**Background**

Survey crews inspect power lines, dykes and farmland from sites with no runway. Multirotors come home before a line section is finished, and hand-launched aeroplanes need a clear field. The crews need a fixed-wing inspection drone that takes off and lands vertically and flies long legs with a camera looking straight down.

**Goals**

- Carry up to 1.2 kg of payload.
- Fly 90 minutes in cruise plus 3 minutes in hover on one charge.
- Give at least 1.5 times the weight in vertical thrust at full payload.
- Weigh 12.5 kg at take-off with the standard camera.
- Be set up by one person in 15 minutes, and take fresh batteries without tools.

**Constraints**

- Wing span 2.5 m, set by the crews' landing pads.
- No packed piece longer than 1.3 m, so that it fits an estate car.
- Standard camera: 0.52 kg, body 100 x 74 x 43 mm, lens 62 mm across and 49 mm long, four M3 threads on 84 x 58 mm.
- Supply 44.4 V nominal, shared with the crews' chargers.
- Manoeuvre and gust load 3.8 g at full payload.
- Touchdown on level ground at 0.5 m/s.
- Dry weather, outdoors.
- 200 aircraft a year.
- The airframe, without motors, electronics, batteries and camera, should cost no more than 2,500 US dollars.

## Design

**What the brief asks of the airframe**

With full payload I estimate 13.0 kg, so the rotors carry 13.0 x 9.81 = 128 N. No aircraft has been weighed yet, so I size strength for 14.1 kg: 14.1 x 9.81 = 138 N. At 3.8 g each half of the wing lifts 138 x 3.8 / 2 = 262 N. A rotor at full thrust gives 60 N, and the cruise propeller 43 N.

**Hovering and cruising with different propellers**

1. *Four fixed lift rotors and one pusher.* Tilting the lift rotors would save a motor. But a 16 inch propeller of 147 mm pitch at 8,800 rpm advances only 8,800 / 60 x 0.147 = 21.6 m/s, so it has little thrust left at a 22 m/s cruise. The pusher's 254 mm pitch at 8,500 rpm gives 36 m/s. Fixed rotors also need no tilt bearings in the load path.

2. *Rotors at x = ±395 and y = ±390 mm.* The tips of the rear lift propellers pass about 34 mm from the pusher's disc. An 18 inch propeller would leave about 12 mm, so I stay at 16 inches.

3. *Each rotor leans 5° outward.* Propeller torque alone gives 1.35 N m / 60 N = 22 mm of yaw arm. The lean adds 395 x sin 5° = 34 mm in the same sense.

4. *Motors.* Torque follows thrust. The centre of gravity lies an estimated 2 mm ahead of the rotor centre, so each rotor carries about 32 N at full payload and needs 32 / 60 x 1.35 = 0.72 N m. The motor is rated at 0.8 N m and peaks at 1.35. The pusher needs about 0.5 N m in cruise if drag is a tenth of the weight, against 0.8 rated.

5. *Two 22.2 V, 21 Ah packs in series.* Estimated currents are 57 A in hover and 10 A in cruise: 2.9 + 15 = 17.9 Ah, or 85% of the charge. Packs of 27 Ah would leave a third, but weigh 2 x 2.4 kg x 6 / 27 = 1.07 kg more and bring the aircraft to 13.4 kg with the standard camera. Each pack weighs 1.87 kg and has 200 x 65 x 88 mm of room. The packs sit in the nose to balance tail and pusher. The heavier ones would put the centre of gravity at x = 19 mm; these put it at (14.1 x 19 - 1.07 x 222) / 13.0 = 2 mm. In cruise the wing's lift acts at about x = 33 mm, the tail moves the neutral point back by about 73 mm and the pod moves it forward by about 20: 33 - 73 + 20 = -20 mm. That leaves 22 mm, or 9% of the mean chord, for stability. The payload bay is centred on x = 0, so a change of payload hardly moves the balance.

**A 2.5 m wing in an estate car**

6. *Wing in two halves.* A one-piece wing breaks the 1.3 m limit. A carbon tube, 20 mm outside, 16 mm inside and 888 mm long, enters each half by 332 mm. With the lift spread elliptically, so centred 0.42 m outside the root, and no relief from the wing's own weight, it sees 262 x 0.42 = 110 N m, or 110,000 / 464 mm³ = 237 MPa. Beyond the sleeve a tube 12 mm outside and 8 mm inside takes over. About 35 N m remain there: 35,000 / 136 mm³ = 257 MPa if the skins carry nothing.

7. *Two 6 mm pins at each root, 182 mm apart.* A rear rotor alone at full thrust twists the wing about the carbon tube, which lies at x = 30 mm, by 60 x 0.425 = 25.5 N m. That is 140 N on each pin. A captive M5 screw draws the root home, turned by hand through the avionics hatch.

8. *Booms and tail come off too.* Two M5 screws, 148 mm apart, hold each boom. Guide pins stand 4 mm outboard of its axis, so each boom fits one wing only. Hand-turned collar nuts hold the tail.

**Booms that stay stiff when cut open**

9. *One carbon spar, 20 x 17 mm, carries motors, saddle and tail tube.* A 1 mm plastic shell is about ten times softer in bending, before the motor wells and controller windows are cut. Full thrust puts about 19.5 N m on the spar: 52 MPa on the full section, about 75 MPa on what is left beside the 7 mm wire hole, and roughly 3 x 52 = 156 MPa at the hole's edge, or more if most fibres run along the tube, over which the drilled tube needs a proven margin. In flight, 40 N of air load at the tail bends it more: about 29 N m at the rear boom screw, or 78 MPa. The shells only fair it.

10. *Motor mounts.* Two aluminium yokes are bonded under the spar at the 5° lean. A 42 x 40 x 3 mm plate closes them with four M3 screws reached from below, so a motor lifts out through its 59 mm well.

**Tail and controls behind a pusher**

11. *An inverted V with a flat top joins both booms* and leaves the pusher's disc free. Its two control surfaces serve pitch and yaw.

12. *Servos.* I estimate 0.25 N m about an aileron's hinge at 30 m/s. A 20 mm arm and a horn lever of about 30 mm turn that into 0.17 N m, against 0.5 rated. Hinges are aramid tape under the skin, with no pins to line up.

**Landing with a propeller near the ground**

13. *Two bent bows of 7075 aluminium, 30 x 4 mm.* The pusher's tip stands 206 - 178 = 28 mm above the feet. Touchdown at 0.5 m/s brings 0.5 x 14.1 x 0.5² = 1.8 J. At about 13 N/mm a leg, if posts and floor hold the middle of each bow stiff, the aircraft sinks about 11 mm. If the middle bends freely, it sinks about 17 mm.

14. *The plywood floor is slotted into the frames,* so a landing presses wood on wood and does not peel glue.

**Skins at 200 aircraft a year**

15. *Vacuum-formed ASA, 0.8 to 1.4 mm.* There are 18 formed skins in an aircraft, 3,600 a year. Hand-laid laminate would be lighter, but its hours would not fit the cost aim. The price is mass: the wing skins alone weigh about 2 x 0.46 m² x 1 mm x 1.07 = 0.98 kg.

**Power and signals across the joints**

16. Each wing root and boom has one connector with four power and ten signal contacts, so wings and booms go on without loose plugs. Each lift controller has its own 30 A fuse and wire pair. These controllers lie behind aluminium covers in the booms, which give off their heat.

**Making**

- Frames, ribs, webs and floor: laser-cut plywood, slotted so that parts locate each other.
- Motor plates, yokes and controller covers: laser-cut aluminium.
- Bows and avionics tray: laser-cut and bent aluminium.
- Bushes, couplings and nuts: turned.
- Motor bulkhead: milled phenolic laminate.
- Saddles, tail corners, servo frames, horns and payload bay: printed PA12, since their hollows and undercuts would need costly tools.
- Tail sockets: moulded PA6-GF30. I estimate 25 dollars each with the tool, against 39 printed.
- Leading edges and control surfaces: rigid foam cores.
- Bought: carbon tubes, motors, propellers, controllers, servos, packs, radios, camera and latches.

**Assembly and service**

1. Slide the frames onto the floor, add nuts and inserts, and bond this chassis between the pod shells.
2. Bond root plates, sockets and centre tube; bolt on the legs.
3. Build each wing on its ribs and webs, lay the harness, and close it with the upper skin.
4. Build each boom on its spar in a jig, wire it, and close the shells.
5. Join the tail on its spars, wire it, and close the outer skins.
6. Fit motors, avionics tray and camera.
7. In the field: joiner, wings, booms, tail, propellers, packs, hatches.

The avionics tray slides out through the nose hatch once the packs are out.

**Check against the brief**

- Payload 1.2 kg: met for lift. In hover at full payload the lift motors run at 0.72 / 0.8 = 90% of their continuous rating.
- Thrust 1.5 times weight: met on charged packs, 60 / 32 = 1.9 at either pair. To be tested near the end of a charge, with 85% used, when the voltage sags: 1.5 times the weight takes 48 N a rotor, and the rotors may not reach the 8,800 x √(48 / 60) = 7,900 rpm for it. At 240 KV that takes 7,900 / 240 = 33 V plus the motor's own loss; if the packs can't hold this, the lift motors need a higher KV.
- Take-off mass 12.5 kg: not shown yet; I estimate 13.4 - 1.07 = 12.3 kg with the standard camera. The formed skins are heavy and leave only about 0.2 kg in hand, so mass and balance are to be confirmed on the first aircraft. If it is too heavy, the wing skins must become thinner.
- 90 minutes plus 3: to be tested; the estimate uses 17.9 / 21 = 85% of the charge.
- Span 2.5 m: met, 2,500 mm.
- Packed length 1.3 m: met; the longest piece is the boom with its tail tube, 1.18 m.
- Camera fit and 44.4 V supply: met; use of the crews' chargers: not shown yet. The floor opening is 106 x 80 mm, the screws lie on 84 x 58 mm, and the lens ends 4 mm above the window. Each pack is 22.2 V, so a 44.4 V charger needs both in series. The charging lead for that isn't in the model yet and must be added, and the crews have still to say which plug and cell type their chargers take.
- Batteries without tools: met, with latches, straps, one thumb screw and pull-apart plugs.
- Set-up in 15 minutes: to be tested.
- 3.8 g: to be tested by loading a wing; the joiner and the outer tubes must be bought with a proven margin over 237 and 257 MPa.
- Touchdown at 0.5 m/s: to be tested. About 11 to 17 mm of tip clearance remains, and a tilted landing can use it up. A turning blade would then throw splinters, so the autopilot must be set to stop the pusher ahead of the descent and keep it stopped on the ground; the lift rotors alone must then hold the aircraft against the wind. Should a stopped blade still touch, the legs have to be longer.
- Dry weather: met. Vents and motors are open, so it is not for rain.
- Cost 2,500 dollars: not costed. Formed skins, laser-cut plywood and moulded tail sockets serve it, but the parts list must be priced, tools included, before release.

design.py (build123d, millimetres) builds the pieces and their assembly, and ends with product, the parts list, where each made piece names the folder of its shop programs. Its other words: bodies: what moves as one, the first standing still; joins: how the copies of a body hold; joints: a tree, each at 0 in the pose drawn; loops: pins that close a linkage; order: each copy with the way it comes from, and how far; show: about six seconds of the product at work; carries: the load of its use; yearly: how many are made in a year; spec: the ratings, loads, sizes and flows of such a product; drives: what moves each axis; tools: tool points with their payload; balances: it walks, flies, swims or balances; harnesses: wires and cables with their ends, holds and runs, cut to length. Part 1 of 4:

FILE: design.py
"""Twin-boom VTOL inspection drone: four lift rotors, a pusher, ailerons and an inverted-V tail. +X is forward, +Y is left."""
from bisect import bisect
from cmath import phase, rect
from functools import cache
from math import acos, atan2, cos, degrees, hypot, pi, radians, sin, tan

from build123d import *


LEFT, RIGHT, UPPER, LOWER = 1, -1, 1, -1
SIDES = (LEFT, RIGHT)
HAND = {LEFT: "left", RIGHT: "right"}
GLUE = 0.12  # bond line between a skin and what stiffens it
PLAY = 0.1  # round tabs, tubes and inserts in their holes
PLY, FRAME_PLY, ROOT_PLY = 3, 4, 6
SEAM_DRAFT = 0.03  # lean of the pod's and booms' walls at their seams
DRAFT = 0.6  # degrees, on mouldings
STRIP_GLUE = 0.18  # bond line of the strips that back the pod's seam
M2_CLEAR, M3_CLEAR, M4_CLEAR, M5_CLEAR = 2.2, 3.4, 4.5, 5.5
WASHER = (10, 5.3, 0.5)  # DIN 137 M5, pressed flat under the screws that come out in the field

# Pod. Rows: x, belly, crown, half width, height of the widest line, fullness below and above it
POD_ROWS = ((-338, 170, 242, 35, 206, 2.3, 2.3), (-290, 149, 251, 57, 202, 3, 2.9), (-220, 126, 263, 79, 198, 3.8, 3.3),
            (-120, 111, 279, 95, 194, 4.5, 3.4), (0, 108, 291, 101, 190, 4.5, 3.3), (130, 108, 294, 102, 188, 4.5, 3.1),
            (260, 108, 290, 98, 184, 4.5, 2.7), (380, 111, 269, 85, 177, 3.8, 2.4), (465, 123, 233, 60, 172, 2.8, 2.2),
            (515, 142, 201, 34, 170, 2.2, 2), (534, 157, 184, 17, 170, 2, 2), (540, 164, 176, 7, 170, 2, 2))
POD_SKIN, POD_TAIL = 1.4, POD_ROWS[0][0]
VENT_AT, VENT = (-216, 205), (56, 48)
INLET_AT, INLET = (345, 24), (44, 14)  # cooling air enters through the belly
HATCH_CORNER, HATCH_SLOPE, HATCH_GAP, HATCH_RELIEF = (157, 276), 9.5, 0.15, 1
HATCH_SEAL, SEAL_GAP = 1, 0.7  # foam on the sill, squeezed by the latches
HATCH_FORMER_X, HATCH_LEG, LEG_PLAY = (60, 228.4), 8, 0.3  # along the sill; the front former stops against the nose frame
LID_EDGE, LID_CORNER, LID_GAP = ((-256, 42), (-130, 56), (-40, 56), (60, 46)), 12, 0.2  # the avionics hatch: x and half width
LID_RAIL_X, LID_RAIL_Y, LID_RAIL = (-248, 52), 29, 7
HATCH_LATCHES, LID_LATCHES = ((194.5, -28, -1), (452.5, 0, 1)), ((-221.5, -20, -1), (25, -20, 1))  # x, y and the way the bolt points
LATCHES = HATCH_LATCHES + LID_LATCHES
LATCH_SLOT, LATCH_REACH, LATCH_TRAVEL, LATCH_AXIS, LATCH_TOP, LATCH_RAMP = (17, 7), 39, 8, -5, -1.65, (5, 8)
GNSS_X, GNSS_D, GNSS_Z, GNSS_HOLE, GNSS_HOLE_D = 101, 52, 296.5, (94, 16), 10
PITOT_AT, PITOT_D, PITOT_STEM, PITOT_THREAD, PITOT_LENGTH = (482, 26, 170), 4, (12, 54), (10, 11), 200  # its ports lie 120 and more ahead of the nose

# Inside the pod
TAIL_FRAME_X, REAR_FRAME_X, MAIN_FRAME_X, NOSE_FRAME_X, PITOT_FRAME_X = -184, -104, 108, 385, PITOT_AT[0] - FRAME_PLY
NOSE_FRAME_TOP = 235
FLOOR_Z, FLOOR_HALF, FLOOR_TAIL_HALF, FLOOR_TONGUE_HALF = 128, 70, 54, 40
FLOOR_TOP = FLOOR_Z + FRAME_PLY
FLOOR_LEDGE = 20  # the frames reach over each edge of the floor, and hold it down in a landing
TRAY_Z, TRAY_T, TRAY_HALF, TRAY_FLANGE, TRAY_SCREW_Y, TRAY_SCREW_Z = 214, 1.5, 55, 20, 40, 202
TRAY_BACK, TRAY_FRONT, TRAY_LEAD = REAR_FRAME_X - 6, MAIN_FRAME_X + FRAME_PLY, (7, 12, 3)  # lead-in of tongue and slot: along, across and up
BOARD_Z, BOARD_T = TRAY_Z + 8, 1.6
POWER_BOARD_X, POWER_BOARD, REGULATOR_X, REGULATOR_BOARD, BOARD_INSET = 68, (72, 84), -8, (72, 104), 4.5
LEAD_PADS, LEAD_PAD_D = ((17, 5), (17, -9)), 4.4
AUTOPILOT_X, AUTOPILOT, AUTOPILOT_PAD = -73, (44, 84, 16), 4
BATTERY, BATTERY_X, BATTERY_Y, STRAP_X, STRAP_W = (200, 65, 88), 222, 34, (210, 290), 20
BATTERY_STOP, FRONT_STOP, BATTERY_MAT, MAT_X = (10, 120, 10), (22, 60, 10), (12, 126, 3), (140, *STRAP_X)
BATTERY_Z, FRONT_STOP_X = FLOOR_TOP + BATTERY_MAT[2], BATTERY_X + (BATTERY[0] + FRONT_STOP[0]) / 2
STRAP_HEIGHT = BATTERY_Z + BATTERY[2] - FLOOR_Z
BAY, BAY_Z, BAY_WALL, BAY_SCREWS = (140, 100), 105, 1.6, (124, 84)
CAMERA, CAMERA_Z, CAMERA_SCREWS, LENS_D, LENS_LENGTH = (100, 74, 43), 160, (84, 58), 62, 49
CRUISE_ESC, CRUISE_ESC_X = (66, 34, 18), -142
RADIO, RECEIVER, AIRSPEED, COMPASS = (11, 28, 52), (10, 22, 36), (12, 24, 24), (8, 20, 20)
RADIO_AT, RECEIVER_AT, AIRSPEED_AT, COMPASS_AT = (-34, 166), (-4, 158), (26, 162), (-2, 162)
POD_STRIP, STRIP_BEND = (20, 0.8), 150  # laps both shells by 10; the radius to which it is bent at each station
POD_STRIPS = {"Rear belly strip": (LOWER, (-330, -295, -270, -245, -220, -195, -170, -145, -115, -73)),
              "Front belly strip": (LOWER, (73, 300, 355, 385, 415, 445, 475)),
              "Rear crown strip": (UPPER, (-330, -290, -250)), "Front crown strip": (UPPER, (54, 90, 130, 154))}

# Landing bows
GEAR_X, GEAR_TOP, GEAR_T, GEAR_W, GEAR_FLAT, GEAR_R, GEAR_SLOPE, GEAR_LEG = (183, -164), 106, 4, 30, 100, 22, 58, 104
GEAR_POST_Y, GEAR_POST_D, SPIGOT_D, INSERT_SPIGOT, GEAR_SPIGOT = 40, 28, 8, 4, 10

# Wing. Rows: y, leading edge, trailing edge, height above and depth below the chord
WING_ROWS = ((112, 148, -125, 22, 11), (390, 120, -152, 21, 10.5), (545, 106, -162, 20, 10), (810, 76, -162, 18, 8.5),
             (960, 46, -162, 16.5, 7), (1080, 10, -162, 14, 5.5), (1160, -27, -162, 10.5, 4.5), (1210, -67, -162, 7, 3.5),
             (1238, -108, -161, 4, 2.4), (1250, -142, -156, 1.8, 1.6))
ROOT_Y, HALF_SPAN = WING_ROWS[0][0], WING_ROWS[-1][0]
WING_Z, INCIDENCE, WING_SKIN = 255, 1.5, 1.0
WING_SHAPE = {UPPER: (0.33, 8.5), LOWER: (0.27, 2)}  # crest as a share of the chord, slope of the flat back
TE_HALF, FLAT_BACK = 1.3, 66
AILERON_Y, AILERON_CHORD, AILERON_TE = (550, 1080), 58, -162
AILERON_HINGE = AILERON_TE + AILERON_CHORD
ROOT_FACE = ROOT_Y - 0.2  # the root rib stands proud of the skins, so that the wing screw draws wood onto wood
ROOT_PLATE_Y = ROOT_FACE - ROOT_PLY
FAIRING_ROWS = ((36, 13, 34), (60, 9, 26), (80, 5.5, 17), (94, 2.6, 7.5), (ROOT_PLATE_Y - PLAY, 0.6, 0.6))  # y, swell above and below
# Inside the wing
JOINER_AT, JOINER_D, JOINER_HALF, SLEEVE_D = (30, 5.2), 20, 444, 22
OUTER_SPAR_Y, OUTER_SPAR_D, SPAR_BUSH = JOINER_HALF + 0.4, 12, 12
WING_PIN_X, WING_PIN_Z, WING_PIN_D, WING_SCREW_AT, WING_PLUG_AT = (120, -62), 3.4, 6, (70, 5), (-10, 5.5)
WING_PINS = [(x, WING_PIN_Z) for x in WING_PIN_X]  # one ahead of the joiner and one behind it take the twist of the boom
SCREW_SHANK, SCREW_KNOB, SCREW_CLIP_Z = (7, 60), (16, 8), -31  # the clip lets the wing screw float clear of the wing, and no further
SCREW_GUIDE_Y, SCREW_GUIDE_Z = 59, (271, 277)
SPAR_X, SPAR_LAP = -40, 4.5
RIB_Y = {"inner": 245, "boom inner": 378, "boom outer": 399, "aileron inner": 544, "servo": 770, "outer": 880, "tip": 1083}
RIB_NOSE, RIB_TAIL = 9, 24  # ribs stop short of both edges
BOOM_SCREW_X, BLOCK, BLOCK_Z, BUSH_D, BUSH_HEAD, BUSH_TOP, BUSH_FOOT = (88, -60), (18, 18, 12), -1.5, 11, 14, 17.5, -9.5
# Two pins lead each boom in, 6 before its contacts meet. They stand outboard of its axis, so that it fits one wing only
GUIDE_X, GUIDE_Y, GUIDE_D, GUIDE_Z, GUIDE_BLOCK = (72, -76), 4, 5, (-17, 9.5), (14, 18, 12)

# Booms. Rows: x, half width, height above and depth below the seam, fullness of the top
BOOM_ROWS = ((-530, 15.5, 15.5, 15.5, 2), (-478, 15.5, 15.5, 15.5, 2), (-453, 23, 17.5, 16.5, 2.4), (-428, 31.5, 20, 18, 3.2),
             (-360, 31.5, 20, 18, 3.2), (-300, 22, 21, 18, 2.7), (-235, 18, 22, 18, 2.6), (235, 18, 22, 18, 2.6),
             (300, 22, 21, 18, 2.7), (360, 31.5, 20, 18, 3.2), (428, 31.5, 20, 18, 3.2), (448, 24, 16, 14.5, 2.6),
             (460, 13, 9.5, 9, 2.1), (465, 6, 5, 5, 2))
BOOM_Y, BOOM_Z, BOOM_SKIN, BOOM_TAIL = 390, 217, 1.0, BOOM_ROWS[0][0]
ROTOR_X, ROTOR_CANT, WELL_D = 395, 5, 59
CROSS_PIN_X, CROSS_PIN, CROSS_PIN_ANGLE = -543, (3, 30), 50
# Inside the booms. One carbon spar carries saddle, motors and tail tube; the shells fair it
BOOM_SPAR_X, BOOM_SPAR_D, BOOM_SPAR_BORE, SPACER, WIRE_HOLE_D = (-566, 430), 20, 17, 12, 7
FORMER_X, MOTOR_PLATE, MOUNT_SCREWS, ACCESS_D, LEAD_NOTCH = 30.5, (42, 40, 3), (34, 32), 10, 12
YOKE_T, YOKE_D, YOKE_EAR, YOKE_TOP = 6, 25, 9, BOOM_SPAR_D / 2 + PLAY
SADDLE_X, SADDLE, SADDLE_Z, SADDLE_WALL, PLUG_SEAT, INSERT_SEAT = 12, (196, 24), 16, 1.6, -17, BUSH_FOOT - INSERT_SPIGOT
SADDLE_RING, SADDLE_NECK = (24.2, 26), 19
LIFT_ESC, LIFT_ESC_X, LIFT_ESC_Z = (62, 22, 10), 170, -11
ESC_WINDOW, CRADLE, CRADLE_WALL, CRADLE_SCREWS, ESC_COVER_T = (116, 25), (132, 28), 1.2, (124, 21.4), 1
CRADLE_Z = LIFT_ESC_Z - LIFT_ESC[2]
BOOM_STRIP, BOOM_STRIP_R, BOOM_STRIP_ARC, BOOM_STRIP_AXIS = (470, 0.5), 24, 40, (-7.25, 1.6)

# Motors: bell diameter, height to the bell's top and to the propeller's seat, bolt circle, screw, shaft, bearing, stator teeth, magnets, stack, height of the skirt
LIFT_MOTOR = (54, 31, 37, 25, 3, 5, 11, 18, 24, 16, 5.5)
CRUISE_MOTOR = (50, 52, 59, 30, 4, 8, 16, 12, 14, 34, 8)
LIFT_PROP, CRUISE_PROP = (406, 147, 22, 6), (356, 254, 28, 14)  # diameter, pitch, hub diameter and thickness
LIFT_BLADE = ((0.02, 15, 4.8, 0), (0.12, 21, 4.4, 0.3), (0.34, 43, 3.6, 0.95), (0.6, 37, 2.8, 1), (0.85, 24, 1.9, 1), (1, 9, 1, 1))
CRUISE_BLADE = ((0.03, 18, 11, 0), (0.16, 22, 9, 0.35), (0.45, 33, 5.5, 1), (0.7, 30, 3.8, 1), (0.9, 21, 2.4, 1), (1, 11, 1.4, 1))
PROP_PILOT, PROP_SCREWS, CLAMP_T = 4, 12, 2
BLADE_ANGLE = {(LEFT, 1): 43, (LEFT, -1): 47, (RIGHT, 1): 73, (RIGHT, -1): 2}
THRUST_Z, PUSHER_ANGLE, CRUISE_PLATE_T = 206, 24, 3
BULKHEAD_X, BULKHEAD_T, BULKHEAD_HOLE, BULKHEAD_SCREWS = POD_TAIL - PLAY, 6, 44, 41

# Tail
TAIL_LE, TAIL_TE, TAIL_HALF_T, TAIL_SKIN, TAIL_SHAPE = -747, -925, 10, 0.8, (0.3, 5.25)
TAIL_FLAT, TAIL_RISE, CORNER, SOCKET_STUB = 96, 306, 18, 27
TAIL_SLOPE = degrees(atan2(TAIL_RISE, BOOM_Y - TAIL_FLAT))
PANEL_LENGTH = hypot(TAIL_RISE, BOOM_Y - TAIL_FLAT)
PANEL_SKIN = round(PANEL_LENGTH - CORNER - SOCKET_STUB - 0.3, 1)
PANEL_MIDDLE = (PANEL_LENGTH + CORNER - SOCKET_STUB) / 2
FLAT_SKIN = 2 * (TAIL_FLAT - CORNER) - 0.3
RUDDER_CHORD = 50
RUDDER_HINGE = TAIL_TE + RUDDER_CHORD
TAIL_SPAR_X, TAIL_SPAR_D, TAIL_SPIGOT = -778, 10, 12
SOCKET_NOSE, SOCKET_D, STROBE_X, STROBE_D = -725, 30, -804, 6
TUBE_D, TUBE_BORE, TUBE_FRONT, COUPLING_X = 25, 23, -484, -685
COUPLING_THREAD, COUPLING_PITCH, COUPLING_PILOT, COUPLING_SHANK, COLLAR_D, COLLAR_FLATS, FERRULE_FLANGE, INSERT_D = 30, 1.5, 20, 24, 34, 33, 4, 16
RING_CORD, RING_GROOVE, RING_Z = 1.5, 27.4, -10  # O-ring 25 x 1.5, squeezed a fifth: its drag on the tube keeps the collar from shaking loose

# Controls
SERVO, SERVO_OFFSET, SERVO_LUGS, ARM = (30, 35, 10), 9, 37, 20
SERVO_FRAME, SERVO_WALL, SERVO_DEPTH, ARM_Y, COVER_SCREWS = (52, 56, 14), 2, 7, 17.5, (42, 46)
AILERON_SERVO_AT, RUDDER_SERVO_AT = (-12.4, 812, -8.6), (-822, 262, -10)
HINGE_GAP, HINGE_STRIP, STRIP_T, WEDGE_GAP, SHROUD, SURFACE_SKIN = 0.75, 24, 0.1, 5, 2, 0.5
HINGE_SPAR = 8  # from the hinge line to the spar that clamps the hinge strip to the skin
REBATE_R = 2.5  # round the rebate for the aileron's hinge strip
HORN_BASE, HORN_HOLE, HORN_T, LINK_OFFSET, LINK_LENGTH = (24, 12, 1.5), (-2, -17), 2.5, 3.75, 16
AILERON_ROD, RUDDER_ROD = 90, 50
THROW = {"aileron": 20, "ruddervator": 25}  # degrees each way
CONNECTOR, POWER_PINS, SIGNAL_PITCH = (46, 11), (18.5, 11.5, -11.5, -18.5), 2.8  # four power and ten signal contacts
PLUG_LENGTH, SOCKET_LENGTH, SOLDER_CUP = 8, 10, 3

# Sockets of the bought units: plug, and place on the unit's face
AUTOPILOT_PORTS = {"gps": ("JST GH 10", 13, 32), "pwm": ("JST GH 10", 13, 12), "power": ("JST GH 6", 13, -12), "camera": ("JST GH 3", 13, -32),
                   "telemetry": ("JST GH 6", -11, 32), "receiver": ("JST GH 5", -11, 18), "i2c": ("JST GH 4", -11, 4), "aux": ("JST GH 2", -11, -32)}
SERVO_PLUG = "JST PA 3"
PLUGS = {"MR60": ((8.2, 19.2, 8), 3, 6, 3.5), SERVO_PLUG: ((5.5, 8.2, 4.6), 3, 2, 0.6)}  # pocket, pins, pitch, pin
PACK_BULLETS, MOTOR_BULLETS = (7, 2, 14), (4, 3, 6.5)  # diameter, number, pitch; the packs' are AS150
BATTERY_PORT, CAMERA_PORT = (-32, 0), ("JST GH 5", -20, 25)
RADIO_PORT, RECEIVER_PORT, AIRSPEED_PORT = ("JST GH 6", 0, 5), ("JST GH 5", 0, 4), ("JST GH 4", 0, 5.5)
AIRSPEED_LINK, COMPASS_PORT = ("JST GH 4", 0, -5.5), ("JST GH 4", 0, 0)
FLOOR_TIES, TRAY_TIES, TIE_SLOT = ((20, -63), (-70, -63)), ((-56, 50), (-56, -50), (-92, -50)), (6, 3)
HOSE_PITCH, NIPPLE = 5, (3, 6)

UP, DOWN = (Align.CENTER, Align.CENTER, Align.MIN), (Align.CENTER, Align.CENTER, Align.MAX)
CUT = Mode.SUBTRACT


# ---------------------------------------------------------------- lines of the airframe
def blend(t, a, b, slope_a, slope_b):
    return (1 - t) ** 2 * ((1 + 2 * t) * a + t * slope_a) + t * t * ((3 - 2 * t) * b + (t - 1) * slope_b)


@cache
def row_slopes(rows, column):
    rates = [(b[column] - a[column]) / (b[0] - a[0]) for a, b in zip(rows, rows[1:])]
    return [rates[0], *(2 * p * q / (p + q) if p * q > 0 else 0 for p, q in zip(rates, rates[1:])), rates[-1]]


def row_at(rows, x):
    """The sizes at station x, on fair curves that pass through the rows and never overshoot them."""
    k = min(max(bisect([r[0] for r in rows], x) - 1, 0), len(rows) - 2)
    step = rows[k + 1][0] - rows[k][0]
    return [blend((x - rows[k][0]) / step, rows[k][i], rows[k + 1][i], *(s * step for s in row_slopes(rows, i)[k:k + 2])) for i in range(1, len(rows[0]))]


def fair(points):
    return Edge.make_spline([Vector(p) for p in points], parameters=list(range(len(points))))


def closed(points, corners=()):
    """A fair curve through the points, closed by straight lines over the corners."""
    back = [points[-1], *corners, points[0]]
    return Wire([fair(points), *(Edge.make_line(a, b) for a, b in zip(back, back[1:]))])


def between(one, other):
    """The flat face between two fair curves that run the same way."""
    ends = [Edge.make_line(one[k], other[k]) for k in (0, -1) if (Vector(one[k]) - Vector(other[k])).length > 1e-6]
    face = Face(Wire([fair(one), fair(other), *ends]))
    return face if face.normal_at().Z > 0 else -face


@cache
def section_sizes(rows, x, wall):
    """The row at x, wall inside the skin."""
    sizes, rates = row_at(rows, x), [min(abs(q - p), 2.5) for p, q in zip(row_at(rows, x - 0.5), row_at(rows, x + 0.5))]
    return [*(size + inward * wall * hypot(1, rate) for size, inward, rate in zip(sizes, (1, -1, -1), rates)), *sizes[3:]]


def arch_point(rows, x, wall, share):
    """A point of half a body section as (along the seam's plane, away from it); share runs from one seam to the other."""
    a, b, high, crest, full_a, full_b = section_sizes(rows, x, wall)
    c, s = abs(cos(pi * share)), abs(sin(pi * share)) * (0 < share < 1)
    edge, full = (a, full_a) if share < 0.5 else (b, full_b)
    r = (c ** full + s ** full) ** (-1 / full)
    return crest + (edge - crest) * r * c * (1 - SEAM_DRAFT * r * s), high * r * s


def arch(rows, x, wall=0.0, count=40):
    return [arch_point(rows, x, wall, k / count) for k in range(count + 1)]


@cache
def half_body(rows, wall=0.0, count=140):
    """Half a pod or boom, lofted along X above its seam z = 0; with wall, the room inside, which runs out at the tail."""
    first, last = rows[0][0] - wall, rows[-1][0] - wall
    stations = [first + (last - first) * blend(k / count, 0, 1, 0.9, 0.1) for k in range(count + 1)]
    skin = Face.make_surface_from_array_of_points([[(x, u, v) for u, v in arch(rows, x, wall)] for x in stations], tol=0.06, min_deg=3)
    tail, rim_a, rim_b, nose = skin.edges().sort_by(Axis.X)
    chords = [Edge.make_line(end @ 0, end @ 1) for end in (tail, nose)]
    return Solid(Shell([skin, Face(Wire([tail, chords[0]])), Face(Wire([nose, chords[1]])), Face(Wire([rim_a, chords[0], rim_b, chords[1]]))]))


def foil(x, sizes, wall=0.0):
    """Height over the chord of one side of an aerofoil, wall inside the skin: elliptic nose, fair middle, flat back."""
    le, te, high, crest, slope, edge = sizes
    top, flat = le - crest * (le - te), te + min(FLAT_BACK, 0.39 * (le - te))
    rise = min(tan(radians(slope)), (high - edge) / (flat - te + (top - flat) / 3))
    if x >= top:
        return (high - wall) * max(1 - ((x - top) / (le - wall - top)) ** 2, 0) ** 0.5
    if x <= flat:
        return edge + rise * (x - te) - wall
    return blend((x - flat) / (top - flat), edge + rise * (flat - te), high, rise * (top - flat), 0) - wall


def foil_points(sizes, wall=0.0, aft=None, nose=None, count=20):
    """One side of an aerofoil from nose to aft, as points (x, height)."""
    front, aft = sizes[0] - wall if nose is None else nose, sizes[1] + wall if aft is None else aft
    xs = [front + (aft - front) * blend(k / count, 0, 1, 0 if nose is None else 0.5, 1.5) for k in range(count + 1)]
    return [(x, round(foil(x, sizes, wall), 5)) for x in xs]


def foil_face(upper, lower, wall=0.0, aft=None, nose=None):
    return between(foil_points(upper, wall, aft, nose), [(x, -z) for x, z in foil_points(lower, wall, aft, nose)])


def wing_foil(y, face):
    le, te, above, below = row_at(WING_ROWS, y)
    return (le, te, above if face == UPPER else below, *WING_SHAPE[face], TE_HALF)


def wing_z(x, y, face, wall=0.0):
    return face * foil(x, wing_foil(y, face), wall)


TAIL_FOIL = (TAIL_LE, TAIL_TE, TAIL_HALF_T, *TAIL_SHAPE, TE_HALF)


@cache
def wing_body(face, wall=0.0, count=26):
    """The left wing above or below its chord plane; with wall, the room inside, which runs past chord plane and root."""
    sections, past = [], 3 * bool(wall)
    for k in range(count + 1):
        out = sin(pi / 2 * k / (count + 1)) / sin(pi / 2 * count / (count + 1))
        y = ROOT_Y + (HALF_SPAN - ROOT_Y) * out - past * (k == 0)
        at = y - wall * out ** 8
        points = [(x, at, face * z) for x, z in foil_points(wing_foil(y, face), wall)]
        sections.append(closed(points, [(points[-1][0], at, -face * past)] + [(points[0][0], at, -face * past)] * bool(wall)))
    return Solid.make_loft(sections)


def boom_rows(face):
    return tuple((x, -half, half, above, 0, full, full) if face == UPPER else (x, -half, half, below, 0, 2, 2) for x, half, above, below, full in BOOM_ROWS)


def boom_section(x, wall=BOOM_SKIN + GLUE):
    """What fits inside the boom at x, as (y, z) about its axis."""
    return between(*([(u, face * v) for u, v in arch(boom_rows(face), x, wall, 24)] for face in (UPPER, LOWER)))


def pod_section(x, wall=POD_SKIN + GLUE):
    """What fits inside the pod at x, as (y, z)."""
    return between(*([(side * v, u) for u, v in arch(POD_ROWS, x, wall)] for side in SIDES))


def root_fairing(wall):
    """The right wing's root fairing: the root aerofoil, swelling into the pod."""
    sections = []
    for y, above, below in FAIRING_ROWS:
        faces, y = [], y - wall * (y == FAIRING_ROWS[-1][0])
        for face, swell in ((UPPER, above), (LOWER, below)):
            le, te, high, crest, slope, edge = wing_foil(ROOT_Y, face)
            sizes = (le + 0.6 * above, te - 1.5 * above, high + swell, crest, slope, edge + swell)
            faces.append([(x, -y, face * z) for x, z in foil_points(sizes, wall)])
        sections.append(closed(faces[0][::-1] + faces[1][1:]))
    return WING * Solid.make_loft(sections)


@cache
def pod_body(wall=0.0):
    """The right half of the pod with its wing fairing; with wall, the room inside."""
    return (Plane.XZ * half_body(POD_ROWS, wall)).fuse(root_fairing(wall))


def on_pod(x, y, wall=0.0, face=UPPER):
    """The point of the pod's crown or belly at (x, y), wall inside the skin."""
    points = arch(POD_ROWS, x, wall, 200)[::-face]
    (z0, y0), (z1, y1) = next(pair for pair in zip(points, points[1:]) if pair[1][1] > abs(y))
    return Vector(x, y, z0 + (z1 - z0) * (abs(y) - y0) / (y1 - y0))


# ---------------------------------------------------------------- places
WING = Pos(0, 0, WING_Z) * Rot(0, -INCIDENCE, 0)
HATCH = Pos(HATCH_CORNER[0], 0, HATCH_CORNER[1]) * Rot(0, HATCH_SLOPE, 0)
CRUISE = Location(Plane((POD_TAIL - PLAY - CRUISE_PLATE_T, 0, THRUST_Z), (0, 0, -1), (-1, 0, 0)))
PUSHER = CRUISE * Rot(0, 0, 90 + PUSHER_ANGLE)
ROTORS = [(side, end) for side in SIDES for end in (1, -1)]
OVER = Rot(180, 0, 0)


def across(x):
    """A flat piece drawn as (y, z), with its back face at x."""
    return Location(Plane.YZ.offset(x))


def along_span(side, y, length, x=0, z=0):
    """A rib drawn as (x, z), or a tube, that reaches outward from y on that side."""
    return Pos(x, y + length if side == LEFT else -y, z) * Rot(90, 0, 0)


def outward(side, y, x, z):
    return WING * Pos(x, side * y, z) * Rot(-90 * side, 0, 0)


def boom(side):
    return Pos(0, side * BOOM_Y, BOOM_Z)


def over_boom(side, x, z):
    return WING * Pos(x, side * BOOM_Y, z)


def motor_mount(side, end):
    """On the spar's axis, turned by the rotor's cant."""
    return boom(side) * Pos(end * ROTOR_X, 0) * Rot(-side * ROTOR_CANT, 0, 0) * Rot(0, 0, 90 + 90 * end)


def lift_motor(side, end):
    """The foot of a lift motor; its leads point to +X, toward the wing."""
    return motor_mount(side, end) * Pos(0, 0, YOKE_TOP + MOTOR_PLATE[2])


def lift_rotor(side, end, z=0):
    return lift_motor(side, end) * Rot(0, 0, BLADE_ANGLE[side, end]) * Pos(0, 0, z)


def panel(side, s=0):
    """A tail panel, s down from its top corner: Z points out of its outer face."""
    return Pos(0, side * TAIL_FLAT, BOOM_Z + TAIL_RISE) * Rot(-side * TAIL_SLOPE, 0, 0) * Pos(0, side * s, 0)


TAIL_TOP = Pos(0, 0, BOOM_Z + TAIL_RISE)


def latch(x, y, way):
    """On a hatch, with X along the bolt to where it catches under the pod's rim."""
    at = on_pod(x, y)
    run = (on_pod(x + way * LATCH_REACH, y) - at).normalized().X * LATCH_REACH
    reach, sideways = on_pod(x + run, y) - at, on_pod(x, y + 2) - on_pod(x, y - 2)
    return Location(Plane(at, reach, reach.cross(sideways) * way))


def foot(x, side):
    """The end of a leg, with Z up along it."""
    bend = Pos(x, side * GEAR_FLAT, GEAR_TOP - GEAR_T - GEAR_R) * Rot(0, 0, 90 - 90 * side) * Rot(-GEAR_SLOPE, 0, 0)
    return bend * Pos(0, GEAR_LEG, GEAR_R + GEAR_T / 2) * Rot(90, 0, 0)


class Control:
    """The places of one control surface with its servo and linkage."""

    def __init__(self, kind, side):
        self.name, self.side, self.throw = f"{kind} {HAND[side]}", side, THROW[kind]
        if kind == "aileron":
            base, (x, y, z), middle, self.chord, hinge = WING, AILERON_SERVO_AT, sum(AILERON_Y) / 2, AILERON_CHORD, AILERON_HINGE
            self.slopes, self.skin, self.span, rod = (WING_SHAPE[UPPER][1], WING_SHAPE[LOWER][1]), SURFACE_SKIN, AILERON_Y[1] - AILERON_Y[0] - 4, AILERON_ROD
        else:
            base, (x, y, z), middle, self.chord, hinge = panel(side), RUDDER_SERVO_AT, PANEL_MIDDLE, RUDDER_CHORD, RUDDER_HINGE
            self.slopes, self.skin, self.span, rod = (TAIL_SHAPE[1], TAIL_SHAPE[1]), TAIL_SKIN, PANEL_SKIN - 2, RUDDER_ROD
        self.core = base * Pos(hinge, side * middle, 0)
        self.top = self.core * Pos(0, 0, self.height(0, UPPER)) * Rot(0, -self.slopes[0], 0) * Pos(0, 0, -self.skin)
        self.bottom = self.core * Pos(-WEDGE_GAP, 0, self.height(-WEDGE_GAP, LOWER)) * Rot(0, self.slopes[1], 0)
        self.horn = self.bottom * Pos(0, side * (y + ARM_Y - middle), 0)
        self.frame = base * Pos(x, side * y, z)
        self.cover = self.frame * Pos(0, 0, 0.5) * Rot(90 - 90 * side, 0, 0) * Pos(0, 0, -0.5)
        self.output = self.frame * Pos(SERVO_OFFSET, side * ARM_Y, SERVO_DEPTH)
        self.case = self.output * Rot(90 - 90 * side, 0, 0)
        self.arm = self.output * Rot(0, 0, 90 - 90 * side)
        self.axis = way(base, 0, 1, 0)
        self.eyes = [Vector(spot(self.output, 0, side * LINK_OFFSET, -ARM)), Vector(spot(self.horn, HORN_HOLE[0], side * LINK_OFFSET, HORN_HOLE[1]))]
        run = self.eyes[1] - self.eyes[0]
        self.links = [Location(Plane(eye, run * k, Vector(self.axis) * side)) for eye, k in zip(self.eyes, (1, -1))]
        self.rod = self.links[0] * Pos((run.length + rod) / 2, 0, 0) * Rot(0, 90, 0)
        self.pivot = spot(self.top, z=-PLAY - STRIP_T / 2)

    def swing(self, angle):
        """The turn of the servo that sets the surface to this angle."""
        shaft, pivot, arm, horn = (complex(*spot(self.core.inverse(), *at)[::2]) for at in (spot(self.output), self.pivot, *self.eyes))
        reach = pivot + (horn - pivot) * rect(1, -radians(angle)) - shaft
        spread = acos((ARM ** 2 + abs(reach) ** 2 - abs(horn - arm) ** 2) / (2 * ARM * abs(reach)))
        return round(degrees(phase((arm - shaft) / reach) - spread), 1)

    def height(self, x, face, skin=0.0):
        """Of the outer face, or skin under it, at x from the hinge line."""
        slope = radians(self.slopes[face == LOWER])
        return face * (TE_HALF + (self.chord + x) * tan(slope) - skin / cos(slope))


def spot(place, x=0, y=0, z=0):
    return [round(v, 4) for v in (place * Pos(x, y, z)).position]


def way(place, x, y, z):
    return [round(v, 6) for v in (place * Pos(x, y, z)).position - place.position]


def corners(size, x=0, y=0):
    return [(x + i * size[0] / 2, y + j * size[1] / 2) for i in (1, -1) for j in (1, -1)]


def board_holes(size, x=0):
    return corners((size[0] - 2 * BOARD_INSET, size[1] - 2 * BOARD_INSET), x)


def bolt_circle(d):
    return corners((d * cos(pi / 4), d * sin(pi / 4)))


CONTROLS = [Control(kind, side) for kind in ("aileron", "ruddervator") for side in SIDES]
AILERON, RUDDER = CONTROLS[0], CONTROLS[2]
STANDOFFS = board_holes(POWER_BOARD, POWER_BOARD_X) + board_holes(REGULATOR_BOARD, REGULATOR_X)
GEAR_POSTS = [(x, side * GEAR_POST_Y) for x in GEAR_X for side in SIDES]


# ---------------------------------------------------------------- pod
def root_openings():
    """Through the end of the root fairing: room for tube, pins, wing screw and socket"""
    with BuildSketch() as openings:
        for at, d in ((JOINER_AT, SLEEVE_D + 1), *((pin, WING_PIN_D + 1) for pin in WING_PINS), (WING_SCREW_AT, 12)):
            with Locations(at):
                Circle(d / 2)
        with Locations(WING_PLUG_AT):
            RectangleRounded(CONNECTOR[0] + 2, CONNECTOR[1] + 2, 3)
    return openings.sketch


def belly_openings():
    """For the payload bay, the posts of the landing bows and the cooling air"""
    with BuildSketch() as openings:
        RectangleRounded(BAY[0] + 1, BAY[1] + 1, 8.5)
        with Locations(*GEAR_POSTS):
            Circle(GEAR_POST_D / 2 + 0.25)
        with Locations(*[(INLET_AT[0], side * INLET_AT[1]) for side in SIDES]):
            SlotOverall(*INLET)
    return openings.sketch


def lid_plan(gap=0.0):
    """The opening for the avionics hatch, seen from above; with gap, the hatch."""
    with BuildSketch() as plan:
        Polygon(*[(x, -y) for x, y in LID_EDGE], *LID_EDGE[::-1], align=None)
        fillet(plan.vertices(), LID_CORNER)
        if gap:
            offset(amount=-gap)
    return plan.sketch


@cache
def make_pod_shell_right():
    with BuildPart() as shell:
        add(pod_body(), clean=False)
        add(pod_body(POD_SKIN), mode=CUT, clean=False)
        with BuildSketch(Plane.XZ):
            with Locations(VENT_AT):
                RectangleRounded(*VENT, 3)
            with Locations(Location(HATCH_CORNER, -HATCH_SLOPE)):
                Rectangle(400, 100, align=Align.MIN)
                with Locations((HATCH_RELIEF, HATCH_RELIEF)):
                    Circle(1.5)  # room for the hatch's square corner
        extrude(amount=ROOT_Y, both=True, mode=CUT, clean=False)
        extrude(WING * Plane.XZ.offset(ROOT_PLATE_Y - 3).location * root_openings(), amount=5, mode=CUT, clean=False)
        extrude(belly_openings(), amount=FLOOR_Z, mode=CUT, clean=False)
        extrude(Pos(0, 0, TRAY_Z) * lid_plan(), amount=GNSS_Z - TRAY_Z, mode=CUT, clean=False)
    return shell.part


def make_pod_shell_left():
    with BuildPart() as shell:
        add(make_pod_shell_right().mirror(Plane.XZ), clean=False)
        with BuildSketch(Plane.XY.offset(GNSS_Z)), Locations(GNSS_HOLE):
            Circle(GNSS_HOLE_D / 2)
        extrude(amount=-10, mode=CUT, clean=False)
        with BuildSketch(Plane.YZ.offset(PITOT_AT[0])), Locations(PITOT_AT[1:]):
            Circle(PITOT_STEM[0] / 2 + PLAY)
        extrude(amount=PITOT_LENGTH, mode=CUT, clean=False)
    return shell.part


@cache
def hatch_body(wall=0.0):
    """The crown of the nose over the sill, in the hatch's frame; with wall, the room under it."""
    half = HATCH.inverse() * (Plane.XZ * half_body(POD_ROWS, wall))
    half &= Solid.make_box(400, 300, 100, Plane((HATCH_GAP - wall, -150, SEAL_GAP - wall)))
    return half.fuse(half.mirror(Plane.XZ))


def latch_seat(at):
    """The middle of a latch's slot, in the frame of its hatch."""
    return (HATCH.inverse() if at in HATCH_LATCHES else Pos()) * latch(*at) * Pos(-LATCH_TRAVEL / 2, 0)


def latch_slot(at):
    with BuildSketch(Plane(latch_seat(at))) as slot:
        SlotOverall(*LATCH_SLOT)
    return slot.sketch


def make_hatch():
    with BuildPart() as hatch:
        add(hatch_body(), clean=False)
        add(hatch_body(POD_SKIN), mode=CUT, clean=False)
        for at in HATCH_LATCHES:
            extrude(latch_slot(at), amount=5, both=True, mode=CUT, clean=False)
    return hatch.part


def make_hatch_seal():
    sill = HATCH.inverse() * make_pod_shell_right().faces().filter_by(Plane(HATCH)).sort_by(SortBy.AREA)[-1]
    with BuildPart() as seal:
        extrude(sill, amount=HATCH_SEAL, dir=(0, 0, 1))
        mirror(about=Plane.XZ)
    return seal.part


def sill_arch(x, wall, count=40):
    """Half the pod's section square to the sill, x along it, as (y, height over the sill)."""
    foot, points = (HATCH * Pos(x, 0)).position, []
    for k in range(count + 1):
        z = foot.Z
        for _ in range(4):
            z, y = arch_point(POD_ROWS, foot.X + (z - foot.Z) * tan(radians(HATCH_SLOPE)), wall, k / count)
        points.append((y, (z - foot.Z) / cos(radians(HATCH_SLOPE))))
    return points


def hatch_former(x):
    """An arch bonded into the hatch, whose legs drop between the sills and locate it"""
    inside = lambda wall, at=x + PLY: between(*([(side * y, z) for y, z in sill_arch(at, wall)] for side in SIDES))
    half = max(y for y, z in sill_arch(x + PLY, POD_SKIN + LEG_PLAY, 2000) if z > 0)
    with BuildPart() as former:
        with BuildSketch():
            add(inside(POD_SKIN + GLUE))
            add(inside(POD_SKIN + GLUE, x), mode=Mode.INTERSECT)
            with Locations((0, -HATCH_LEG)):
                RectangleRounded(2 * round(half, 1), 100, 3, align=UP[1:], mode=Mode.INTERSECT)
            add(inside(14), mode=CUT)
        extrude(amount=PLY)
    return former.part


def make_hatch_former_rear():
    return hatch_former(HATCH_FORMER_X[0])


def make_hatch_former_front():
    return hatch_former(HATCH_FORMER_X[1])


def make_avionics_hatch():
    """Over the tray, the root sockets and the wing screws."""
    with BuildPart() as lid:
        extrude(Pos(0, 0, TRAY_Z) * lid_plan(LID_GAP), amount=GNSS_Z - TRAY_Z)
        add(Plane.XZ * half_body(POD_ROWS), mode=Mode.INTERSECT, clean=False)
        add(Plane.XZ * half_body(POD_ROWS, POD_SKIN), mode=CUT, clean=False)
        add(lid.part.mirror(Plane.XZ), clean=False)
        for at in LID_LATCHES:
            extrude(latch_slot(at), amount=5, both=True, mode=CUT, clean=False)
    return lid.part


def rail_top(x):
    return on_pod(x, LID_RAIL_Y + PLY, POD_SKIN + GLUE).Z


def make_hatch_rail():
    """Two stiffen the avionics hatch, and locate it in notches of the frames"""
    xs = range(LID_RAIL_X[0], LID_RAIL_X[1] + 1, 10)
    with BuildPart() as rail:
        extrude(between(*([(x, rail_top(x) - depth) for x in xs] for depth in (0, LID_RAIL))), amount=PLY)
    return rail.part


def strip_line(name):
    """The corners of the middle line of a strip behind the pod's seam, as (x, z)."""
    face, stations = POD_STRIPS[name]
    return [(x, round(on_pod(x, POD_STRIP[0] / 2, POD_SKIN + STRIP_GLUE + POD_STRIP[1] / 2, face).Z, 1)) for x in stations]


def pod_strip(name):
    with BuildPart() as backing:
        with BuildSketch(Plane.XZ):
            with BuildLine():
                FilletPolyline(*strip_line(name), radius=STRIP_BEND)
            trace(line_width=POD_STRIP[1])
        extrude(amount=POD_STRIP[0] / 2, both=True)
    return backing.part


def make_rear_belly_strip():
    return pod_strip("Rear belly strip")


def make_front_belly_strip():
    return pod_strip("Front belly strip")


def make_rear_crown_strip():
    return pod_strip("Rear crown strip")


def make_front_crown_strip():
    return pod_strip("Front crown strip")


def frame_station(x):
    """Of the two faces of the frame at x, the one where the pod is narrower."""
    return x + FRAME_PLY * (x > HATCH_CORNER[0])


def frame(x, windows, top=None, holes=()):
    """A plywood frame; windows: (y, half width, bottom, top, radius of the top corners); holes: (y, z, diameter)"""
    with BuildPart() as ring:
        with BuildSketch():
            add(pod_section(frame_station(x)))
            for y, half, low, high, radius in windows:
                with BuildSketch(mode=CUT) as window:
                    with Locations((y, low)):
                        Rectangle(2 * half, high - low, align=UP[1:])
                    if radius:
                        fillet(window.vertices().group_by(Axis.Y)[-1], radius)
            for face, stations in POD_STRIPS.values():
                if stations[0] < x < stations[-1]:
                    with Locations((0, on_pod(frame_station(x), POD_STRIP[0] / 2, face=face).Z)):
                        Rectangle(POD_STRIP[0] + 1, 2 * (POD_SKIN + POD_STRIP[1] + 2 * STRIP_GLUE), mode=CUT)
            if LID_RAIL_X[0] < x < LID_RAIL_X[1]:
                with Locations((0, rail_top(x) - LID_RAIL - PLAY)), GridLocations(2 * LID_RAIL_Y + PLY, 0, 2, 1):
                    Rectangle(PLY + 2 * LID_GAP, 2 * LID_RAIL, align=UP[1:], mode=CUT)
            if top:
                split(bisect_by=Plane.XZ.offset(-top))
            for y, z, d in holes:
                with Locations((y, z)):
                    Circle(d / 2, mode=CUT)
        extrude(amount=FRAME_PLY)
    return ring.part


def floor_windows(half, top, radius):
    """The slot that houses the floor, and the window between its ledges"""
    return [(0, half + PLAY, FLOOR_Z, FLOOR_TOP + 2 * PLAY, 0), (0, half - FLOOR_LEDGE, FLOOR_Z, top, radius)]


def make_tail_frame():
    return frame(TAIL_FRAME_X, [*floor_windows(FLOOR_TAIL_HALF, 170, 0), (0, 66, 165, 252, 40)])


def make_rear_frame():
    _, wide, high = TRAY_LEAD
    with BuildPart() as ring:
        add(frame(REAR_FRAME_X, [*floor_windows(FLOOR_HALF, 200, 14), (0, 72, TRAY_Z + 7, 262, 34)]))
        with BuildSketch(), Locations((0, TRAY_Z)):  # the tray's slot flares toward the middle, and steers its tongue in
            edge, top = TRAY_HALF + 0.3, TRAY_T + 0.3
            half = [(edge - wide, -high), (edge - 3, 0), (edge, 0), (edge, top), (edge - 3, top), (edge - wide, top + high), (edge - wide, 10)]
            Polygon(*half, *[(-y, z) for y, z in half[::-1]], align=None)
        extrude(amount=FRAME_PLY, mode=CUT)
    return ring.part


def make_main_frame():
    mortises = [(side * (SCREW_GUIDE_Y + FRAME_PLY / 2), (FRAME_PLY + PLAY) / 2, SCREW_GUIDE_Z[0], SCREW_GUIDE_Z[1] + PLAY, 0) for side in SIDES]
    return frame(MAIN_FRAME_X, [*floor_windows(FLOOR_HALF, 188, 14), (0, 82, TRAY_Z - 2, 276, 48), *mortises],
                 holes=[(side * TRAY_SCREW_Y, TRAY_SCREW_Z, SPIGOT_D) for side in SIDES])


def make_screw_guide():
    """Tenoned into the main frame; holds a wing screw in line and captive"""
    (x, _, z), (low, high), front = spot(WING, WING_SCREW_AT[0], 0, WING_SCREW_AT[1]), SCREW_GUIDE_Z, MAIN_FRAME_X + FRAME_PLY
    with BuildPart() as guide:
        with BuildSketch():
            Polygon((x, z - 6), (MAIN_FRAME_X, low - 3), (MAIN_FRAME_X, low), (front, low), (front, high), (MAIN_FRAME_X, high), (MAIN_FRAME_X, high + 3), (x, z + 7), align=None)
            with Locations((x, z)):
                Circle(8.5)
                Circle(SCREW_SHANK[0] / 2 + 0.25, mode=CUT)
        extrude(amount=FRAME_PLY)
    return guide.part


def make_nose_frame():
    return frame(NOSE_FRAME_X, [(0, FLOOR_TONGUE_HALF + PLAY, FLOOR_Z, FLOOR_TOP + PLAY, 0), *[(side * 61, 9, 160, 208, 8) for side in SIDES]], top=NOSE_FRAME_TOP)


def make_pitot_frame():
    return frame(PITOT_FRAME_X, [(-26, 10, 155, 184, 8)], top=196, holes=[(*PITOT_AT[1:], PITOT_THREAD[0] + 2 * PLAY)])


def make_floor():
    """Carries packs, payload bay and landing bows"""
    with BuildPart() as floor:
        with BuildSketch():
            edge = [(TAIL_FRAME_X - 4, FLOOR_TAIL_HALF), (GEAR_X[1] + 10, FLOOR_TAIL_HALF), (REAR_FRAME_X - 8, FLOOR_HALF),
                    (NOSE_FRAME_X - 50, FLOOR_HALF), (NOSE_FRAME_X, FLOOR_TAIL_HALF), (NOSE_FRAME_X, FLOOR_TONGUE_HALF), (NOSE_FRAME_X + FRAME_PLY, FLOOR_TONGUE_HALF)]
            Polygon(*[(x, -y) for x, y in edge], *edge[::-1], align=None)
            RectangleRounded(CAMERA[0] + 6, CAMERA[1] + 6, 6, mode=CUT)
            with Locations(*GEAR_POSTS, *corners(BAY_SCREWS), (FRONT_STOP_X, 0)):
                Circle(SPIGOT_D / 2, mode=CUT)
            with Locations(*[(x, side * BATTERY_Y) for x in (250, INLET_AT[0]) for side in SIDES]):
                RectangleRounded(38, 36, 10, mode=CUT)
            with Locations(*FLOOR_TIES):
                SlotOverall(*TIE_SLOT, mode=CUT)
            with Locations(*[(x, side * FLOOR_HALF) for x in STRAP_X for side in SIDES]):
                Rectangle(STRAP_W + 2, 2 * (FLOOR_HALF - BATTERY_Y) - BATTERY[1], mode=CUT)
        extrude(amount=FRAME_PLY)
    return floor.part


def make_battery_stop():
    with BuildPart() as stop:
        Box(*BATTERY_STOP)
    return stop.part


def make_front_stop():
    with BuildPart() as stop:  # comes off by its thumb screw to let the packs out
        Box(*FRONT_STOP)
        Hole(M5_CLEAR / 2)
    return stop.part


def make_battery_mat():
    with BuildPart() as mat:
        Box(*BATTERY_MAT, align=UP)
    return mat.part


def bulkhead_section(z):
    return pod_section(BULKHEAD_X + z).moved(Pos(0, -THRUST_Z, z))


def make_motor_bulkhead():
    with BuildPart() as bulkhead:
        loft([bulkhead_section(z) for z in (0, BULKHEAD_T)], ruled=True)
        Hole(BULKHEAD_HOLE / 2)
        with GridLocations(BULKHEAD_SCREWS, BULKHEAD_SCREWS, 2, 2):
            Hole(1.5)
    return bulkhead.part


def make_cruise_motor_plate():
    with BuildPart() as plate:
        with BuildSketch():
            add(pod_section(POD_TAIL, 0).moved(Pos(0, -THRUST_Z)))
            Circle(8, mode=CUT)
            with Locations(*bolt_circle(CRUISE_MOTOR[3])):  # four M4 on a 30 circle
                Circle(M4_CLEAR / 2, mode=CUT)
            with GridLocations(BULKHEAD_SCREWS, BULKHEAD_SCREWS, 2, 2):
                Circle(M3_CLEAR / 2, mode=CUT)
            with Locations((0, -17)):
                SlotOverall(15, 7, mode=CUT)  # for the leads
        extrude(amount=CRUISE_PLATE_T)
    return plate.part


def root_holes(tube_d, screw_d):
    with BuildSketch() as holes:
        for at, d in ((JOINER_AT, tube_d), *((pin, WING_PIN_D + PLAY) for pin in WING_PINS), (WING_SCREW_AT, screw_d)):
            with Locations(at):
                Circle(d / 2)
        with Locations(WING_PLUG_AT):
            RectangleRounded(CONNECTOR[0] + PLAY, CONNECTOR[1] + PLAY, 2)
    return holes.sketch


def make_root_plate():
    with BuildPart() as plate:
        with BuildSketch():
            add(foil_face(wing_foil(ROOT_Y, UPPER), wing_foil(ROOT_Y, LOWER)))
            add(root_holes(SLEEVE_D + PLAY, M5_CLEAR), mode=CUT)
        extrude(amount=ROOT_PLY)
    return plate.part

def make_landing_bow():
    with BuildPart() as bow:
        with BuildSketch(Plane.YZ):
            Rectangle(GEAR_FLAT, GEAR_T, align=Align.MIN)
            with BuildSketch(Plane.XY), Locations((GEAR_FLAT, -GEAR_R)):
                Circle(GEAR_R + GEAR_T)
                Circle(GEAR_R, mode=CUT)
                Polygon((0, 0), (60 * sin(radians(GEAR_SLOPE)), 60 * cos(radians(GEAR_SLOPE))), (0, 60), align=None, mode=Mode.INTERSECT)
            with Locations(Location((GEAR_FLAT, -GEAR_R), -GEAR_SLOPE) * Pos(0, GEAR_R)):
                Rectangle(GEAR_LEG, GEAR_T, align=Align.MIN)
        extrude(amount=GEAR_W / 2, both=True)
        mirror(about=Plane.XZ)
        with GridLocations(0, 2 * GEAR_POST_Y, 1, 2):
            Hole(M5_CLEAR / 2)
    return bow.part


def tray_openings():
    with BuildSketch() as openings:
        with Locations(*STANDOFFS):
            Circle(2.1)
        with Locations((POWER_BOARD_X, 0), (REGULATOR_X, 0)):
            RectangleRounded(44, 78, 10)
        with Locations(*TRAY_TIES):
            SlotOverall(*TIE_SLOT)
    return openings.sketch


def make_avionics_tray():
    """Slides in through the hatch, enters a slot in the rear frame and is screwed to the main frame"""
    with BuildPart() as tray:
        with BuildSketch(Plane.XZ) as side:
            back, front = TRAY_BACK, TRAY_FRONT + TRAY_T
            Polygon((back, 0), (TRAY_FRONT, 0), (TRAY_FRONT, -TRAY_FLANGE), (front, -TRAY_FLANGE), (front, TRAY_T), (back, TRAY_T), align=None)
            fillet(side.vertices().sort_by_distance((front, TRAY_T))[0], 2 * TRAY_T)
            fillet(side.vertices().sort_by_distance((TRAY_FRONT, 0))[0], TRAY_T)
        extrude(amount=TRAY_HALF, both=True)
        extrude(tray_openings(), amount=TRAY_T, mode=CUT)
        with BuildSketch(Plane.YZ.offset(TRAY_FRONT)), Locations(*[(side * TRAY_SCREW_Y, TRAY_SCREW_Z - TRAY_Z) for side in SIDES]):
            Circle(M5_CLEAR / 2)
        extrude(amount=TRAY_T, mode=CUT)
    return tray.part


def make_payload_bay():
    """A tub that enters the belly with the camera on its four pillars"""
    depth = FLOOR_Z - BAY_Z
    with BuildPart() as bay:
        with BuildSketch():
            RectangleRounded(*BAY, 8)
        extrude(amount=depth)
        chamfer(bay.faces().sort_by(Axis.Z)[0].edges(), 1)
        with BuildSketch(Plane.XY.offset(BAY_WALL)):
            RectangleRounded(BAY[0] - 2 * BAY_WALL, BAY[1] - 2 * BAY_WALL, 6)
            with Locations(*corners(BAY_SCREWS)):
                Circle(7.5, mode=CUT)
        extrude(amount=depth, mode=CUT)
        Cylinder(LENS_D / 2 + 5, 3.6, align=UP)
        with Locations(*corners(CAMERA_SCREWS)):
            Cylinder(5.5, CAMERA_Z - BAY_Z, align=UP)
            Cylinder(3.75, CAMERA_Z - BAY_Z - 3, align=UP, mode=CUT)
            Hole(M3_CLEAR / 2)
        with Locations(*corners(BAY_SCREWS)):
            Hole(M5_CLEAR / 2)
        Hole(LENS_D / 2 - 3)
        Cylinder(LENS_D / 2 + 3, 2, align=UP, mode=CUT)
    return bay.part


def make_gnss_base():
    with BuildPart() as base:
        with Locations((GNSS_X, 0, GNSS_Z)):
            Cone(GNSS_D / 2 + 4, GNSS_D / 2 + 1, 8, align=DOWN)
        with Locations((*GNSS_HOLE, GNSS_Z)):
            Hole(GNSS_HOLE_D / 2)
        half = Plane.XZ * half_body(POD_ROWS)
        add([Pos(0, 0, PLAY / 2) * shell for shell in (half, half.mirror(Plane.XZ))], mode=CUT, clean=False)
    return base.part


def make_autopilot_pad():
    with BuildPart() as pad:
        with BuildSketch():
            RectangleRounded(AUTOPILOT[0] - 4, AUTOPILOT[1] - 4, 4)
        extrude(amount=AUTOPILOT_PAD)
    return pad.part


def make_battery_pad():
    with BuildPart() as pad:  # between the two packs
        with BuildSketch():
            RectangleRounded(BATTERY[0] - 20, BATTERY[2] - 20, 4)
        extrude(amount=2 * BATTERY_Y - BATTERY[1])
    return pad.part


def circuit_board(size):
    with BuildPart() as board:
        with BuildSketch():
            Rectangle(*size)
            with Locations(*board_holes(size)):
                Circle(1.6, mode=CUT)
        extrude(amount=BOARD_T)
    return board.part


def make_power_board():
    with BuildPart() as board:
        add(circuit_board(POWER_BOARD))
        with Locations(*LEAD_PADS):
            Hole(LEAD_PAD_D / 2)
    return board.part


def make_regulator_board():
    return circuit_board(REGULATOR_BOARD)


# ---------------------------------------------------------------- turned fittings, as (diameter, z) round their half section
GEAR_POST = FLOOR_Z - GEAR_TOP
BUSH_SEAT = BLOCK_Z + BLOCK[2] - BUSH_FOOT
BUSH_LENGTH = BUSH_TOP - BUSH_FOOT
KNOB_END = -SCREW_SHANK[1] - SCREW_KNOB[1]
PROFILES = {
    "Gear post": ([(GEAR_POST_D, 0), (GEAR_POST_D, GEAR_POST - 0.5), (GEAR_POST_D - 1, GEAR_POST)], [(SPIGOT_D, GEAR_POST), (SPIGOT_D, 0)]),
    "Gear nut": ([(18, -2), (18, 0), (SPIGOT_D - PLAY, 0), (SPIGOT_D - PLAY, GEAR_SPIGOT - 0.5), (SPIGOT_D - 1, GEAR_SPIGOT)], [(5, GEAR_SPIGOT), (5, -2)]),
    "Flanged insert": ([(14, -2), (14, 0), (SPIGOT_D - PLAY, 0), (SPIGOT_D - PLAY, INSERT_SPIGOT - 0.3), (SPIGOT_D - 0.6, INSERT_SPIGOT)], [(5, INSERT_SPIGOT), (5, -2)]),
    "Wing screw": ([(SCREW_KNOB[0] - 1, KNOB_END), (SCREW_KNOB[0], KNOB_END + 0.5), (SCREW_KNOB[0], -SCREW_SHANK[1] - 0.5), (SCREW_KNOB[0] - 1, -SCREW_SHANK[1]),
                    (SCREW_SHANK[0], -SCREW_SHANK[1]), (SCREW_SHANK[0], SCREW_CLIP_Z), (5, SCREW_CLIP_Z), (5, SCREW_CLIP_Z + 0.8), (SCREW_SHANK[0], SCREW_CLIP_Z + 0.8),  # DIN 6799 size 5
                    (SCREW_SHANK[0], 0), (3.8, 0), (3.8, 2), (5, 2), (5, 15.4), (3.8, 16)], [(0, 16), (0, KNOB_END)]),
    "Guide pin": ([(GUIDE_D, GUIDE_Z[0]), (GUIDE_D, GUIDE_Z[1] - 4), (1.5, GUIDE_Z[1])], [(0, GUIDE_Z[1]), (0, GUIDE_Z[0])]),
    "Spar spacer": ([(TUBE_BORE - PLAY, 0), (TUBE_BORE - PLAY, SPACER - 0.5), (TUBE_BORE - 1, SPACER)], [(BOOM_SPAR_D + PLAY, SPACER), (BOOM_SPAR_D + PLAY, 0)]),
    "Boom bush": ([(BUSH_HEAD - 1, -BUSH_LENGTH), (BUSH_HEAD, 0.5 - BUSH_LENGTH), (BUSH_HEAD, -BUSH_SEAT), (BUSH_D - PLAY, -BUSH_SEAT), (BUSH_D - PLAY, -0.5), (BUSH_D - 1, 0)],
                  [(5.3, 0), (5.3, -BUSH_LENGTH)]),
    "Spar bush": ([(JOINER_D, 0), (JOINER_D, SPAR_BUSH - 0.5), (JOINER_D - 1, SPAR_BUSH)], [(OUTER_SPAR_D + PLAY, SPAR_BUSH), (OUTER_SPAR_D + PLAY, 0)]),
    "Boom sleeve": ([(28, -20), (29, -19.5), (29, -6), (31, -5), (31, 0), (28.4, 0), (28.4, 19.5), (27.4, 20)], [(TUBE_D + PLAY, 20), (TUBE_D + PLAY, -20)]),
    "Tube ferrule": ([(TUBE_BORE - 1, -34), (TUBE_BORE - PLAY, -33.5), (TUBE_BORE - PLAY, -FERRULE_FLANGE), (28, -FERRULE_FLANGE), (28, 0),
                      (COUPLING_PILOT - 0.15, 0), (COUPLING_PILOT - 0.15, 4), (COUPLING_PILOT - 1, 19), (COUPLING_PILOT - 2, 20)],  # a short land and a taper: it goes home 1.5 degrees askew
                     [(INSERT_D, 20), (INSERT_D, -34)]),
    "Coupling body": ([(COUPLING_SHANK - 1, -75), (COUPLING_SHANK - 0.2, -74.5), (COUPLING_SHANK - 0.2, -40), (28, -40), (28, -15), (27.6, -15), (27.6, -12), (COUPLING_THREAD, -12),
                       (COUPLING_THREAD, -1), (COUPLING_THREAD - 2, 0)],
                      [(COUPLING_PILOT + 1, 0), (COUPLING_PILOT, -0.5), (COUPLING_PILOT, -21), (INSERT_D, -21), (INSERT_D, -32), (COUPLING_PILOT, -32), (COUPLING_PILOT, -75)]),
    "Collar nut": ([(28, -34), (29, -33.5), (29, -20), (COLLAR_D, -17.5), (COLLAR_D, 12), (COLLAR_D - 2, 13)],
                   [(COUPLING_THREAD + 0.4, 13), (COUPLING_THREAD, 12.8), (COUPLING_THREAD, 0), (COUPLING_THREAD + 0.4, 0), (COUPLING_THREAD + 0.4, -FERRULE_FLANGE),
                    (TUBE_D + 0.3, -FERRULE_FLANGE), (TUBE_D + 0.3, RING_Z + 1), (RING_GROOVE, RING_Z + 1), (RING_GROOVE, RING_Z - 1), (TUBE_D + 0.3, RING_Z - 1), (TUBE_D + 0.3, -34)]),
}


def revolved(*runs):
    """A round piece about Z from runs of (diameter, z)."""
    with BuildPart() as piece:
        with BuildSketch(Plane.XZ):
            Polygon(*[(d / 2, z) for run in runs for d, z in run], align=None)
        revolve(axis=Axis.Z)
    return piece.part


def make_gear_post():
    return revolved(*PROFILES["Gear post"])


def make_gear_nut():
    return revolved(*PROFILES["Gear nut"])  # its flange lies on the floor, so that the bow screw clamps bow, post and floor


def make_guide_pin():
    return revolved(*PROFILES["Guide pin"])


def make_spar_spacer():
    return revolved(*PROFILES["Spar spacer"])  # two hold the boom's spar in the tail tube


def make_flanged_insert():
    return revolved(*PROFILES["Flanged insert"])


def make_wing_screw():
    return revolved(*PROFILES["Wing screw"])


def make_boom_bush():
    return revolved(*PROFILES["Boom bush"])


def make_spar_bush():
    return revolved(*PROFILES["Spar bush"])  # two hold the outer spar in the wing sleeve, and the inner one stops the joiner


def cross_pin(start):
    """The middle of the pin through sleeve, tail tube and spar, in a piece that runs along Z from x = start."""
    return Pos(0, 0, CROSS_PIN_X - start) * Rot(0, 0, CROSS_PIN_ANGLE) * Rot(-90, 0, 0)


def cross_drilled(blank, start):
    with BuildPart() as piece:
        add(blank)
        with Locations(cross_pin(start)):
            Cylinder((CROSS_PIN[0] + PLAY) / 2, 2 * CROSS_PIN[1], mode=CUT)
    return piece.part
